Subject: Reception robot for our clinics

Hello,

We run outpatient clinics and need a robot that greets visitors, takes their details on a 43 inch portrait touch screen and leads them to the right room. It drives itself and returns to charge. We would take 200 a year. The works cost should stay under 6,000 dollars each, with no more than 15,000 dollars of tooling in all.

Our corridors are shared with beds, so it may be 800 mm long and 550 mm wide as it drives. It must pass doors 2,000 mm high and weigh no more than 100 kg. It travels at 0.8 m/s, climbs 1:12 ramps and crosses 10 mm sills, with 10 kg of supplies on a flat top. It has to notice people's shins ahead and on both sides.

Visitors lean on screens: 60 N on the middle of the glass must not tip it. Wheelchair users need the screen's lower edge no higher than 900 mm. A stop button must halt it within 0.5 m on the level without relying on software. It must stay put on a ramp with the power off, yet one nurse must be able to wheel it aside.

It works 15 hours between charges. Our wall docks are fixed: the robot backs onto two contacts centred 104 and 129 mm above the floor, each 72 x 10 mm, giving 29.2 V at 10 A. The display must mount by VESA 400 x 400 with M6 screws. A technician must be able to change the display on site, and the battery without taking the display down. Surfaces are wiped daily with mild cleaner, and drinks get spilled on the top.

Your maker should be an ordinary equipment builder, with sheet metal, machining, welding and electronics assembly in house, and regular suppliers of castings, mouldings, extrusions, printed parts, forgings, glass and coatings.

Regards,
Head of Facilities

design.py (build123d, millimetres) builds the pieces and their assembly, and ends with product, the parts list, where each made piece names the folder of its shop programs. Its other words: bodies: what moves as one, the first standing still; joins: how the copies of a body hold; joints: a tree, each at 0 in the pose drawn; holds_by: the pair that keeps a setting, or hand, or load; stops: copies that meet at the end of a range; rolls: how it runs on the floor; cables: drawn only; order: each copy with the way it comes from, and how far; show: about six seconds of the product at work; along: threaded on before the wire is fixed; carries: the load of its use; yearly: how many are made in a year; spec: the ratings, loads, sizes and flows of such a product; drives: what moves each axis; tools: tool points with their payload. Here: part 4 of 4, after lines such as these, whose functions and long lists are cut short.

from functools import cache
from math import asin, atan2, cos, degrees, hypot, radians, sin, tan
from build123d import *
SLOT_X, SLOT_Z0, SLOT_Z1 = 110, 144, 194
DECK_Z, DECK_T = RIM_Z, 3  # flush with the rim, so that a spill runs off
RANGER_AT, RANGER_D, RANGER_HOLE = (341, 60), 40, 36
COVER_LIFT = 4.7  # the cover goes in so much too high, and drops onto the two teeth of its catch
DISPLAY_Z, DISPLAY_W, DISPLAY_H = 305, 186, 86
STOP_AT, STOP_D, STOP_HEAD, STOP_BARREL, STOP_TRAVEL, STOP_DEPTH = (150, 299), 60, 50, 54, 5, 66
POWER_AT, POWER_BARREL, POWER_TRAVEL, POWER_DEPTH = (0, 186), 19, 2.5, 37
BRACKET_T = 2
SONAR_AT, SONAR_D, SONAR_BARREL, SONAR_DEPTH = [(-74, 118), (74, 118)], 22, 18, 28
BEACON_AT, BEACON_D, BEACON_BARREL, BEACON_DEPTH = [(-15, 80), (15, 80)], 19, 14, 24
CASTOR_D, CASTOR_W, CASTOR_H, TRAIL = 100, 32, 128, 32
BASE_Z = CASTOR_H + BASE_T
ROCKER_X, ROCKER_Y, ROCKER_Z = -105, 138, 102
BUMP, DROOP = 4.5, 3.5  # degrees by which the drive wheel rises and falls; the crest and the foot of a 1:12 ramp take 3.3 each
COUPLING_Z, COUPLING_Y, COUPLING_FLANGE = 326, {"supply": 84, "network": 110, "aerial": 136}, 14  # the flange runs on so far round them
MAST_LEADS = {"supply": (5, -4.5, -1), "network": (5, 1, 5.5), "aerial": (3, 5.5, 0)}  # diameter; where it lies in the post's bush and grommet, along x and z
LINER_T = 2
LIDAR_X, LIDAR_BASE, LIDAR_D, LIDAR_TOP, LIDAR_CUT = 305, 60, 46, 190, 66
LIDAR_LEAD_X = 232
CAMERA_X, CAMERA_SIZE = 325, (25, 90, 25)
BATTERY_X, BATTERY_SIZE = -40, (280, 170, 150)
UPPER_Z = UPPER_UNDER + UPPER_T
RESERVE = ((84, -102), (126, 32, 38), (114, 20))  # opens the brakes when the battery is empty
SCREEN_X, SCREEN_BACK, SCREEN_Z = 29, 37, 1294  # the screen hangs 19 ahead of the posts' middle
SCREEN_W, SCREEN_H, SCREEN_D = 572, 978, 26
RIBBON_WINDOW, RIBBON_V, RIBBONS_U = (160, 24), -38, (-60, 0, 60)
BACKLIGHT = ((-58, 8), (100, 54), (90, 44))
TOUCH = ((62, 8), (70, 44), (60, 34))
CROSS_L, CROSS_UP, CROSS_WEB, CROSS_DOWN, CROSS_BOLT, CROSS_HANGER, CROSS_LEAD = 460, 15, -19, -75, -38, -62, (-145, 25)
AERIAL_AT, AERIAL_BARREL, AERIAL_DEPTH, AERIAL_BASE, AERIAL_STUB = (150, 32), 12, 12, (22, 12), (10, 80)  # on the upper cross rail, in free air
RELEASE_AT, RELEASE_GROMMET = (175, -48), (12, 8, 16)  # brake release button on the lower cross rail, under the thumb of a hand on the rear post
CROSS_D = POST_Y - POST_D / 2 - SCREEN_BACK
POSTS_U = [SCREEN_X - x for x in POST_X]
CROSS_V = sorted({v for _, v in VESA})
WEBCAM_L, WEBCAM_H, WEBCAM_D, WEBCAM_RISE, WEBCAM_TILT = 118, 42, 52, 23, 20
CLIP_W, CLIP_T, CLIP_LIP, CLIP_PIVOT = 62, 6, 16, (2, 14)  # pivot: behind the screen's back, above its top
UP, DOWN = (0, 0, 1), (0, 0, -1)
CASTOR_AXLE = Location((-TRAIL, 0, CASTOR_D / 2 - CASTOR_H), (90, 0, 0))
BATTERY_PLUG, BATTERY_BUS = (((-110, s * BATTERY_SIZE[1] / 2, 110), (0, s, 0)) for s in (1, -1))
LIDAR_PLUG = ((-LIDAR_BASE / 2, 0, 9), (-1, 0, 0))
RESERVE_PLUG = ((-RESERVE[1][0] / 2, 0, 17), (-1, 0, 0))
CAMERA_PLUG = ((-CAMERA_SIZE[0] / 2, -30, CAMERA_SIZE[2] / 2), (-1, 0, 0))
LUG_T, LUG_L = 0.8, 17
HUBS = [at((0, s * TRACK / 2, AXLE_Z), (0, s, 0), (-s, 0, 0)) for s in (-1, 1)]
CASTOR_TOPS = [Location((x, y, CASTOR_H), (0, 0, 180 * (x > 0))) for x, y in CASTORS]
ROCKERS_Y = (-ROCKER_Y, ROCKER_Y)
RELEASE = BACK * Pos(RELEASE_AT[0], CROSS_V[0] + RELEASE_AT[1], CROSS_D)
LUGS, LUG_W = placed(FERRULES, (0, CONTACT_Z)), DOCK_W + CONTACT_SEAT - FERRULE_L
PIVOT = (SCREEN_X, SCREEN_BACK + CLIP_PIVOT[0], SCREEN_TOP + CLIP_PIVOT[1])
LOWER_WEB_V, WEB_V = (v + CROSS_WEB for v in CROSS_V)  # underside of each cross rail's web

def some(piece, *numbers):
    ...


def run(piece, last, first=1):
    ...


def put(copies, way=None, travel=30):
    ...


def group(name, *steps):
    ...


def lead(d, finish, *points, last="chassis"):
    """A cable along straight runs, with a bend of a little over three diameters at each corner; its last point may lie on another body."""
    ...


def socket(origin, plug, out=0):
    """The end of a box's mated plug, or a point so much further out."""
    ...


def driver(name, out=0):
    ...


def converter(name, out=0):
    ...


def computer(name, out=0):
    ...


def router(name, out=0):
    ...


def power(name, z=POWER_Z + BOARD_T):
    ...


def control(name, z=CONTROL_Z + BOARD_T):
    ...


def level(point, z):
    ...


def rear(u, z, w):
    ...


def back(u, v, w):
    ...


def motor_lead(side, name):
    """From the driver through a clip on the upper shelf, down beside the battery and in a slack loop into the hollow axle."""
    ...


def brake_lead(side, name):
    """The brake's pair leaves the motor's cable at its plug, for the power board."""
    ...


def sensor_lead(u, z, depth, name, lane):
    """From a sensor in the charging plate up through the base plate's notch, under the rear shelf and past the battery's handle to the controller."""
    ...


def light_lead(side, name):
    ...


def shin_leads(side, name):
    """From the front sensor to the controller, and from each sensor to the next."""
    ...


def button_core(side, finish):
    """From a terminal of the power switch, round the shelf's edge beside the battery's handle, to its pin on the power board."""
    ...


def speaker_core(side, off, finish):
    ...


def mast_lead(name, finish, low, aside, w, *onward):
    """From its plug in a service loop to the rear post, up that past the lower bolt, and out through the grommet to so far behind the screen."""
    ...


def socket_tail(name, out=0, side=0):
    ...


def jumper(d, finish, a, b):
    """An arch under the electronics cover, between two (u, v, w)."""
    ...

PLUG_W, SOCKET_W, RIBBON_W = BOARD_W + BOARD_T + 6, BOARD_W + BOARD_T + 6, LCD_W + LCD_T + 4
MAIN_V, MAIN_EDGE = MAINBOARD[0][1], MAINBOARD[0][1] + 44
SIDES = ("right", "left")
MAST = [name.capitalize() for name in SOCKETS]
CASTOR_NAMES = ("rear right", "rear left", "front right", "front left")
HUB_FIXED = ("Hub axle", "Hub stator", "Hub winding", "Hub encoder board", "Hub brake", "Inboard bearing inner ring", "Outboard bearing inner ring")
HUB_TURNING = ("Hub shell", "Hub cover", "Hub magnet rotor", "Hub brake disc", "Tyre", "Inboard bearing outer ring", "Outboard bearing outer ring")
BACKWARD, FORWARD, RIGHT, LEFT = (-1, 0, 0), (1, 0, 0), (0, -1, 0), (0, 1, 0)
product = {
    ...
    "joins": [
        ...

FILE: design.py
        ["Cover lip-1", "Rear cover-1", "weld"],  # six spot welds, dressed before the coat
        *[[pin, "Rear cover-1", "press"] for pin in run("Display stud", 4)],
        *[[f"Post foot-{n}", f"Post-{n}", "weld"] for n in (1, 2)],  # TIG round the end, ground flush
        *[[f"Hanger pin-{n}", f"Post-{n}", "weld"] for n in (1, 2)],  # TIG at the back wall, ground flush
        ["Cable bush-1", "Post foot-1", "glue"],
        *[[f"Post spacer-{n}", f"Post-{(n - 1) % 2 + 1}", "glue"] for n in range(1, 5)],
        *[[f"Post cap-{n}", f"Post-{n}", "press"] for n in (1, 2)],
        ["Post grommet-1", "Post-1", "snap"],
        *[[f"Weld nut-{n}", f"Cross rail-{(n + 1) // 2}", "weld"] for n in range(1, 5)],  # projection welds
        ["Rail grommet-1", "Cross rail-2", "snap"],
        ["Release grommet-1", "Cross rail-1", "snap"],
        *[[pad, "Short bezel-1", "glue"] for pad in run("Setting block", 2)],
        *[["Glass tape-1", face, "glue"] for face in ["Cover glass-1", *run("Long bezel", 2), *run("Short bezel", 2)]],
        ["Touch sensor-1", "Cover glass-1", "glue"],
        ["LCD gasket-1", "Touch sensor-1", "glue"],
        *[[part, "Back pan-1", "press"] for part in run("Pan standoff", 16) + run("Pan nut", 4)],
        ["Webcam clip-1", "Short bezel-2", "clamp"],
    ],
    "joints": [  # a level floor holds a rocker at 0; it swings only as far as the floor rises or falls under its wheels
        *[{"name": f"{side} suspension", "type": "hinge", "on": "chassis", "moves": f"{side} carrier", "at": [ROCKER_X, y, ROCKER_Z], "axis": LEFT,
           "range": [-BUMP, DROOP], "holds_by": "load"} for side, y in zip(SIDES, ROCKERS_Y)],
        *[{"name": f"{side} drive", "type": "hinge", "on": f"{side} carrier", "moves": f"{side} wheel", "at": hub.position, "axis": LEFT} for side, hub in zip(SIDES, HUBS)],
        *[{"name": f"{name} swivel", "type": "hinge", "on": body, "moves": f"{name} fork", "at": top.position, "axis": UP}
          for name, top, body in zip(CASTOR_NAMES, CASTOR_TOPS, ("right carrier", "left carrier", "chassis", "chassis"))],
        *[{"name": f"{name} castor", "type": "hinge", "on": f"{name} fork", "moves": f"{name} castor wheel", "at": (top * CASTOR_AXLE).position, "axis": LEFT}
          for name, top in zip(CASTOR_NAMES, CASTOR_TOPS)],
        {"name": "webcam tilt", "type": "hinge", "on": "chassis", "moves": "webcam", "at": PIVOT, "axis": FORWARD, "range": [-WEBCAM_TILT, WEBCAM_TILT],
         "holds_by": ["Webcam clip-1", "Webcam head-1"]},
        {"name": "stop", "type": "slide", "on": "chassis", "moves": "stop button", "at": rear(*STOP_AT, 0), "axis": FORWARD, "range": [0, STOP_TRAVEL]},
        {"name": "power", "type": "slide", "on": "chassis", "moves": "power button", "at": rear(*POWER_AT, 0), "axis": FORWARD, "range": [0, POWER_TRAVEL]},
        {"name": "brake release", "type": "slide", "on": "chassis", "moves": "release button", "at": RELEASE.position, "axis": RIGHT, "range": [0, POWER_TRAVEL]},
    ],
    "stops": [{"joint": f"{side} suspension", "at": end, "between": [f"Stop ring-{n + k}", "Base plate-1"]} for n, side in enumerate(SIDES, 1) for k, end in ((0, -BUMP), (2, DROOP))],
    "drives": [{"joint": f"{side} drive", "by": [f"Hub stator-{n}", f"Hub magnet rotor-{n}"], "rated": 5, "peak": 12, "speed": 546, "brake": True} for n, side in enumerate(SIDES, 1)],
    "tools": [{"on": "Deck-1", "at": [0, -60, DECK_Z], "payload_kg": 10}],
    "carries": [{"on": ["Deck-1"], "newtons": 100}],
    "rolls": {"along": FORWARD, "wheels": [*[[f"{side} drive", f"Tyre-{n}"] for n, side in enumerate(SIDES, 1)],
                                           *[[f"{name} castor", f"Castor tread-{n}"] for n, name in enumerate(CASTOR_NAMES, 1)]]},
    # Rails
    #   Battery 25.6 V (29.2 V full), 30 A: power board, 25 A fuse.
    #   Drive rail 25.6 V, held to 12 A by the wheel driver: 15 A fuse, then two 16 A, 30 V relays in series, one for each channel of the stop button.
    #     The controller closes them once the driver is charged, and first looks between them for a welded contact.
    #   Precharge 25.6 V: from the latch relay through a 0.2 A resettable fuse, a transistor and 22 ohm. The controller switches it on for half a second, and off again
    #     whether or not the rail has risen; should that fail on a short, the fuse trips, and leaves the 7 W resistor 3.5 W at most.
    #   Brake rail 25.6 V, 0.8 A: from the stop button's second channel through the latch relay and the brake relay, which pulls in with the drive relays.
    #   Release rail 25.6 V, 0.8 A: from the battery and the reserve battery, each through a diode, then a 1.1 A resettable fuse, the release button and the brake relay's rest contact.
    #     The battery tops up the reserve through a third diode and 47 ohm. A transistor keeps the reserve off the rail while the battery gives over 22 V; the fuller reserve would otherwise drain first.
    #   Switched rail 25.6 V, 6 A: relay worked by the power button; 5 A fuse to the screen (55 W), 5 A fuse to the converter.
    #   12 V, 5 A from the converter: navigation computer, router, controller board and the two light bars (0.2 A each).
    #   5 V: controller board to the four rear sensors and the eight shin sensors; the computers' USB to lidar, cameras, range sensor, rear display and touch.
    #   Dock 29.2 V, 10 A: 15 A fuse and an ideal diode to the battery. It charges with the robot on, off or flat, and the bare contacts are dead off the dock.
    # Motors and inputs
    #   Hub motors: phases (12 A at peak torque), Hall sensors, encoder and brake coil in one 7 mm cable each, to the wheel driver; the coil's pair runs on to the power board.
    #   Brakes: closed by their springs whenever their coils are dead. Together they hold the robot on a 1:12 ramp.
    #   Release button: opens the brakes while it is held, with the stop pressed, the power off or the controller dead, and the robot is wheeled by its posts with about 25 N.
    #     The robot shuts down with a twentieth of its charge left, which holds them open for over three hours; after that the reserve battery does so for 45 minutes.
    #   Wheel driver and the battery's coulomb counter: RS485 to the controller board, which has a TVS array at each of the two plugs.
    #     These leads and the computer's end in JST PH plugs, which fit none of the XH sockets that carry a supply.
    #   Stop button: four cores to the power board; its first channel is the driver's enable. It opens the relays and the brake rail at once, without software, and the robot stands within 0.3 m from 0.8 m/s.
    #     Releasing it starts nothing: the latch relay stays out until the controller gives a new pulse, on a touch of the screen.
    #   Ultrasonic sensors, docking receivers and shin sensors: controller board; the shin sensors of a side share one bus.
    #   Mast: four cores for the screen's supply and the release button, Ethernet, and the router's coaxial lead to the aerial, all up the rear post.
    #     With the rear cover off they are unscrewed at the cover catch; their plugs follow the post out through the deck, the thinnest first.
    # Cable ties, and the service loops of the leads to the rear cover and the charging plate, are left out
    "cables": [
        lead(8, "red rubber", socket((BATTERY_X, 0, BASE_Z), BATTERY_PLUG), (-150, 135, 242), (-170, 150, 296), level(power("battery"), 296), power("battery")),
        lead(3, "violet rubber", socket((BATTERY_X, 0, BASE_Z), BATTERY_BUS), (-150, -135, 242), (-166, -145, 270), (-166, -145, 336), level(control("battery"), 336), control("battery")),
        lead(7, "red rubber", power("drives"), level(power("drives"), 305), level(driver("supply"), 305), driver("supply")),
        motor_lead(-1, "right"),
        motor_lead(1, "left"),
        brake_lead(-1, "right"),
        brake_lead(1, "left"),
        lead(4, "black rubber", socket_tail("supply", 0, -2.5), socket_tail("supply", 18, -2.5), (-216, 66, 272), (-286, 72, 272), level(power("screen"), 250), power("screen")),
        lead(3, "orange rubber", socket_tail("supply", 0, 2.5), socket_tail("supply", 12, 2.5), (-222, 78, 300), (-222, 78, 274), level(power("release"), 274), power("release")),
        lead(5, "blue rubber", socket_tail("network"), socket_tail("network", 12), (-195, 120, COUPLING_Z), (-40, 114, COUPLING_Z), router("screen", 30), router("screen")),
        lead(3, "brown rubber", socket_tail("aerial"), (-30, COUPLING_Y["aerial"], COUPLING_Z), router("aerial", 20), router("aerial")),
        mast_lead("supply", "black rubber", 290, -13, PLUG_W, back(150, MAIN_V, PLUG_W), back(74, MAIN_V, PLUG_W)),
        mast_lead("network", "blue rubber", 284, 12, PLUG_W, back(150, MAIN_V + 24, PLUG_W), back(74, MAIN_V + 24, PLUG_W)),
        mast_lead("aerial", "brown rubber", 288, 18, 41, back(POSTS_U[0] - MAST_LEADS["aerial"][1], 0, 41), back(AERIAL_AT[0], WEB_V - 70, AERIAL_AT[1]),
                  back(AERIAL_AT[0], WEB_V + BRACKET_T - AERIAL_DEPTH, AERIAL_AT[1])),
        # the release button's pair leaves the four cores at the screen's plug
        lead(3, "orange rubber", back(74, MAIN_V - 5, PLUG_W), back(AERIAL_AT[0], MAIN_V - 5, PLUG_W), back(AERIAL_AT[0], LOWER_WEB_V + 30, AERIAL_AT[1]),
             *[back(u, CROSS_V[0] + RELEASE_AT[1], w) for u, w in (AERIAL_AT, (AERIAL_AT[0], 7), (RELEASE_AT[0], 7), (RELEASE_AT[0], CROSS_D - POWER_DEPTH))]),
        lead(5, "red rubber", power("converter"), level(power("converter"), converter("in").Z), converter("in", 20), converter("in")),
        lead(3, "red rubber", socket((*RESERVE[0], UPPER_Z), RESERVE_PLUG), (-183, -112, 320), (-183, power("reserve").Y, 320), level(power("reserve"), 320), power("reserve")),
        *[lead(3, finish, rear(u + LUG_L * u / abs(u), z, LUG_W - 2.2), rear(2.4 * u, z, LUG_W - 2.2), (-291, -2.4 * u, z), (-291, -2.4 * u, 155), (-201, 130 + 6 * n, 155 + 6 * n), (-201, 130 + 6 * n, 275),
               level(power("dock"), 275) + Vector(0, 5 * n - 2.5, 0), power("dock") + Vector(0, 5 * n - 2.5, 0)) for n, ((u, z), finish) in enumerate(zip(LUGS, ("black rubber", "red rubber")))],
        lead(4, "yellow rubber", rear(*STOP_AT, -STOP_DEPTH), rear(*STOP_AT, -STOP_DEPTH - 16), (-250, -60, 299), level(power("stop"), 280), power("stop")),
        lead(3.5, "yellow rubber", power("enable"), level(power("enable"), 278), level(driver("enable"), 278), driver("enable")),
        button_core(-1, "red rubber"),
        button_core(1, "grey rubber"),
        lead(4, "grey rubber", power("link"), level(power("link"), 344), level(control("link"), 344), control("link")),
        lead(4, "violet rubber", driver("bus"), level(driver("bus"), 340), level(control("driver"), 340), control("driver")),
        lead(3, "red rubber", converter("controller"), converter("controller", 12), level(converter("controller", 12), 342), level(control("supply"), 342), control("supply")),
        lead(3, "red rubber", converter("computer"), (computer("supply").X, converter("computer").Y, computer("supply").Z), computer("supply")),
        lead(3, "red rubber", converter("router"), router("supply")),
        lead(4, "blue rubber", router("computer"), (computer("network").X, router("computer").Y, computer("network").Z), computer("network")),
        lead(3, "grey rubber", computer("controller"), computer("controller", 14), level(computer("controller", 14), 342), level(control("computer"), 342), control("computer")),
        lead(4, "black rubber", socket(rear(67, DISPLAY_Z + 35, -14), ((0, 0, 0), FORWARD)), (-170, -67, 340), (-140, -67, 354), level(computer("display", 18), 354), computer("display", 18), computer("display")),

        lead(4, "black rubber", socket((LIDAR_X, 0, CASTOR_H), LIDAR_PLUG), (LIDAR_LEAD_X - 4, 0, CASTOR_H + LIDAR_PLUG[0][2]), (LIDAR_LEAD_X - 4, 0, computer("lidar").Z), computer("lidar")),
        lead(4, "black rubber", socket((CAMERA_X, 0, SLOT_Z1 + LINER_T), CAMERA_PLUG), (280, -30, 208.5), (280, -30, computer("camera").Z), computer("camera")),
        lead(3, "black rubber", (*RANGER_AT, DECK_Z - 18), (*RANGER_AT, 330), computer("ranger", 110), computer("ranger")),
        light_lead(-1, "right light"),
        light_lead(1, "left light"),
        *shin_leads(-1, "right shins"),
        *shin_leads(1, "left shins"),
        *[sensor_lead(u, z, SONAR_DEPTH, name, lane) for (u, z), name, lane in zip(SONAR_AT, ("left sonar", "right sonar"), (-87, -105))],
        *[sensor_lead(u, z, BEACON_DEPTH, name, lane) for (u, z), name, lane in zip(BEACON_AT, ("left beacon", "right beacon"), (-93, -99))],
        lead(3.5, "black rubber", back(-74, MAIN_V + 24, PLUG_W), back(CROSS_LEAD[0], MAIN_V + 24, PLUG_W), back(CROSS_LEAD[0], 100, CROSS_LEAD[1]), back(CROSS_LEAD[0], 240, CROSS_LEAD[1]),
             back(0, 420, 14), back(0, 470, 40), back(0, SCREEN_H / 2 + CLIP_PIVOT[1] + WEBCAM_RISE, 45), back(0, SCREEN_H / 2 + CLIP_PIVOT[1] + WEBCAM_RISE, CLIP_PIVOT[0] + WEBCAM_D / 2), last="webcam"),
        jumper(1, "white plastic", (RIBBONS_U[1], RIBBON_V, RIBBON_W), (0, MAIN_EDGE, SOCKET_W)),
        jumper(2, "white rubber", (RIBBONS_U[0], RIBBON_V, RIBBON_W), (RIBBONS_U[0], BACKLIGHT[0][1] - 22, SOCKET_W)),
        jumper(1, "orange plastic", (RIBBONS_U[2], RIBBON_V, RIBBON_W), (RIBBONS_U[2], TOUCH[0][1] - 17, SOCKET_W)),
        jumper(3, "red rubber", (-30, MAIN_EDGE, SOCKET_W), (BACKLIGHT[0][0] + 28, BACKLIGHT[0][1] - 22, SOCKET_W)),
        jumper(3, "black rubber", (30, MAIN_EDGE, SOCKET_W), (TOUCH[0][0] - 20, TOUCH[0][1], SOCKET_W)),
        *[speaker_core(side, off, finish) for side in (-1, 1) for off, finish in ((-1, "red rubber"), (1, "black rubber"))],
    ],
    "order": [
        put("Base plate-1"),
        put(run("Castor nut", 8), UP),
        put(run("Floor spacer", 3), DOWN),
        put(run("Base grommet", 2), UP),
        *[group(f"{side} rocker", put(f"Wheel carrier-{n}"), put(f"Bush-{2 * n - 1}", RIGHT), put(f"Bush-{2 * n}", LEFT), put(f"Arm dowel-{n}", UP), put(f"Castor arm-{n}", UP),
                put(run("Arm screw", 2 * n, 2 * n - 1), UP)) for n, side in enumerate(SIDES, 1)],
        group("rockers", put("Rocker shaft-1"), put("Pivot block-2", RIGHT, 100), put("Pivot block-3", LEFT, 100), put("@right rocker", RIGHT, 100), put("@left rocker", LEFT, 100),
              put("Pivot block-1", RIGHT), put("Pivot block-4", LEFT), put(run("Pivot dowel", 2), UP), put(run("Stop ring", 2), UP)),
        put("@rockers", DOWN, 60),
        put(run("Pivot screw", 8), UP),
        put(run("Shaft screw", 4), DOWN),
        *[step for n, side in enumerate(SIDES, 1) for step in (
            group(f"{side} limit", put(f"Limit screw-{n}"), put(f"Limit washer-{n}", DOWN, 50), put(f"Stop ring-{n + 2}", DOWN, 50)), put(f"@{side} limit", UP, 50))],
        *[put([f"Castor {part}-{n}" for part in ("plate", "fork", "wheel", "tread")], DOWN) for n in range(1, 5)],
        put(run("Castor screw", 8), DOWN, 130),
        put(run("Castor screw", 16, 9), DOWN),
        *[step for n in (1, 2) for step in (put([f"{piece}-{n}" for piece in HUB_FIXED + HUB_TURNING], DOWN, 100), put(f"Axle clamp-{n}", DOWN))],
        put(run("Clamp screw", 8), DOWN),
        put(run("Mudguard", 2), UP, 120),
        put(run("Mudguard screw", 4), UP),
        put(run("Shelf pillar", 4), UP),
        put(run("Shelf pillar screw", 4), DOWN),
        group("upper shelf", put("Upper shelf-1"), put(run("Shelf standoff", 10, 7), DOWN), put(run("Clip nut", 2), DOWN), put("Controller board-1", UP), put(run("Board screw", 10, 7), UP),
              put(["Converter-1", "Navigation computer-1", "Router-1", "Reserve battery-1"], UP), put(run("Unit screw", 20, 5), DOWN)),
        put("@upper shelf", UP),
        put(run("Shelf pillar screw", 8, 5), UP),
        put(run("Cable clip band", 2) + run("Cable clip liner", 2), UP),
        put(run("Clip screw", 2), UP),
        group("slot liner", put("Slot floor-1"), put("Slot wall-1", UP), put("Floor grommet-1", UP), put(run("Floor pad", 2), DOWN)),
        {"put": ["@slot liner"], "path": [[0, 0, 12], [250, 0, 0]]},
        put(run("Floor screw", 3), UP),
        put(run("Pillar", 4), UP),
        put(run("Pillar screw", 4), DOWN),
        group("right light", put("Right light channel-1"), put(run("Side nut", 2), LEFT), put(run("Channel nut", 2), UP, 15), put("Light board-1", RIGHT)),
        group("left light", put("Left light channel-1"), put(run("Side nut", 4, 3), RIGHT), put(run("Channel nut", 4, 3), UP, 15), put("Light board-2", LEFT)),
        group("shell", put("Shell-1"), put("Nose skirt-1", FORWARD), put("Nose window-1", BACKWARD), put("Diffuser-1", LEFT), put("Diffuser-2", RIGHT),
              put("@right light", LEFT, 60), put("@left light", RIGHT, 60), put(run("Side screw", 2), RIGHT), put(run("Side screw", 4, 3), LEFT),
              put(run("Shin sensor", 4), RIGHT), put(run("Shin sensor", 8, 5), LEFT),
              put(some("Shin sensor nut", 1, 2, 3, 7), LEFT), put(some("Shin sensor nut", 4, 5, 6, 8), RIGHT)),
        put("@shell", UP, 280),
        put(run("Channel screw", 4), DOWN),
        {"put": ["Skirt stay-1"], "path": [[13, 0, -35], [120, 0, 0]]},
        put(run("Stay screw", 4), DOWN),
        group("slot roof", put("Slot roof-1"), put("Roof nut-1", LEFT), put("Roof nut-2", RIGHT), put("Depth camera-1", UP), put(run("Camera screw", 2), DOWN)),
        {"put": ["@slot roof"], "path": [[-4, 0, 0], [10, 0, 80], [0, 0, 110]]},
        group("cover catch", put("Cover catch-1"), put([f"{name} socket-1" for name in MAST], FORWARD), put([f"{name} socket nut-1" for name in MAST], BACKWARD)),
        group("top frame", put(run("Cross bar", 2) + run("End tube", 2)), put("Side tube-1", RIGHT), put("Side tube-2", LEFT), put("Counterweight-1", DOWN),
              put("@cover catch", DOWN), put(run("Catch screw", 2), DOWN)),
        put("@top frame", UP, 160),
        put(run("Frame screw", 4), UP),
        put(some("Side screw", 5, 7, 8), RIGHT),
        put(some("Side screw", 6, 9, 10), LEFT),
        group("lidar", put("Lidar plate-1"), put("Lidar-1", UP), put(run("Lidar screw", 4), DOWN)),
        put("@lidar", DOWN, 100),
        put(run("Lidar screw", 8, 5), DOWN),
        # battery and rear shelf slide in and out through the rear opening
        group("battery", put("Battery cover-1"), put(run("Battery nut", 4), UP), put("Battery pad-1", DOWN, 160), put("Battery-1", DOWN, 170)),
        put("@battery", BACKWARD, 500),
        put(run("Battery screw", 4), DOWN),
        group("contacts", put("Contact block-1"), put(run("Contact", 2), BACKWARD), put(run("Terminal spacer", 2), FORWARD), put(run("Ring terminal", 2), FORWARD),
              put(run("Contact screw", 4), FORWARD)),
        group("charging plate", put("Contact carrier-1"), put(run("Block stud", 2) + run("Carrier stud", 2), BACKWARD),
              put(run("Ultrasonic sensor", 2) + run("Docking receiver", 2), BACKWARD, 40),
              put(run("Ultrasonic sensor nut", 2) + run("Docking receiver nut", 2), FORWARD, 40), put("@contacts", FORWARD, 40), put(run("Block nut", 2), FORWARD)),
        group("rear shelf", put("Rear shelf-1"), put(run("Shelf nut", 4), UP, 15), put(run("Rear nut", 6), FORWARD, 15), put(run("Shelf standoff", 6), DOWN, 15),
              put("Power board-1", UP), put(run("Board screw", 6), UP), put("Wheel driver-1", UP), put(run("Unit screw", 4), DOWN, 15),
              put("@charging plate", BACKWARD, 60), put(run("Carrier nut", 2), FORWARD, 15)),
        put("@rear shelf", BACKWARD, 150),
        put(run("Shelf screw", 4), DOWN, 130),
        group("deck", put("Deck-1"), put("Range sensor-1", UP), put("Deck seal-1", UP)),
        put("@deck", UP),
        *[step for n, lining in enumerate(([put("Post grommet-1", RIGHT), put("Cable bush-1", DOWN)], []), 1) for step in (
            group(f"post {n}", put(f"Post-{n}"), put(f"Post foot-{n}", DOWN), put(f"Hanger pin-{n}", RIGHT), put(some("Post spacer", n, n + 2), LEFT),
                  *lining, put(f"Foot rail-{n}", DOWN), put(some("Foot screw", 2 * n - 1, 2 * n), DOWN), put(f"Post cap-{n}", UP)),
            put(f"@post {n}", UP))],
        put(run("Rail screw", 4) + run("Tail screw", 2), UP),
        put([f"{name} plug-1" for name in MAST], BACKWARD, 100),
        group("rear cover", put("Rear cover-1"), put("Cover lip-1", FORWARD), put(run("Display stud", 4), BACKWARD), put("Rear display-1", FORWARD, 50), put(run("Display nut", 4), FORWARD),
              put(["Stop switch-1", "Stop button-1"], BACKWARD, 80), put("Stop switch nut-1", FORWARD, 80),
              put("Switch plate-1", BACKWARD), put(["Power switch-1", "Power button-1"], BACKWARD, 50), put("Power switch nut-1", FORWARD, 50)),
        {"put": ["@rear cover"], "path": [[0, 0, COVER_LIFT], [-80, 0, 0]]},
        put(run("Rear screw", 6), BACKWARD),
        group("bezel", put(run("Corner key", 4)), put("Long bezel-1", FORWARD), put("Long bezel-2", BACKWARD), put("Short bezel-1", DOWN), put("Short bezel-2", UP),
              put(some("Key screw", 1, 4), DOWN), put(some("Key screw", 5, 8), UP), put(some("Key screw", 2, 7), FORWARD), put(some("Key screw", 3, 6), BACKWARD)),
        group("back pan", put("Back pan-1"), put(run("Pan standoff", 16) + run("Pan nut", 4), RIGHT)),
        group("lower cross rail", put("Cross rail-1"), put(run("Weld nut", 2), RIGHT), put("Release grommet-1", UP),
              put(["Release switch-1", "Release button-1"], LEFT, 50), put("Release switch nut-1", RIGHT, 50)),
        group("upper cross rail", put("Cross rail-2"), put(run("Weld nut", 4, 3), RIGHT), put("Rail grommet-1", DOWN), put("Aerial-1", UP), put("Aerial nut-1", DOWN)),
        group("screen", put("@bezel"), put(run("Setting block", 2), UP),  # the glass is set against these before it is laid on the tape
              *[put(f"{layer}-1", LEFT) for layer in ("Glass tape", "Cover glass", "Touch sensor", "LCD gasket", "LCD")], put("@back pan", LEFT), put(run("Pan screw", 16), LEFT),
              put(["Screen computer-1", "Backlight board-1", "Touch board-1", *run("Speaker", 2)], LEFT), put(run("Screen board screw", 16), LEFT),
              put("@lower cross rail", LEFT), put("@upper cross rail", LEFT, 50), put(run("VESA screw", 4), LEFT)),
        {"put": ["@screen"], "path": [[0, 0, 24], [0, -60, 0]]},
        put(run("Post bolt", 4), LEFT, 50),
        put("Electronics cover-1", LEFT, 100),  # once the mast's leads are plugged into the screen
        put(run("Cover screw", 4), LEFT),
        put(["Webcam clip-1", "Webcam head-1"], UP, 60),
    ],
    "show": [
        {"move": {"power": POWER_TRAVEL}, "light": True, "seconds": 0.3},
        {"move": {"front right swivel": 180, "front left swivel": -180}, "seconds": 0.8},
        {"move": {"roll": 700}, "seconds": 1.8},
        {"move": {"webcam tilt": 18}, "seconds": 0.7},
        {"move": {"front right swivel": 0, "front left swivel": 0, "rear right swivel": 180, "rear left swivel": -180, "webcam tilt": 0}, "seconds": 0.8},
        {"move": {"roll": 0}, "seconds": 1.8},
    ],
    "spec": {"grams": 74000, "size": [706, 470, 1841], "volts": 25.6, "watts": 90, "run_hours": 15, "mates": [["LCD-1", "VESA 400"]],
             "loads": [{"on": "Cover glass-1", "newtons": 60, "way": LEFT, "at": [SCREEN_X, SCREEN_BACK - SCREEN_D, SCREEN_Z]}]},
}
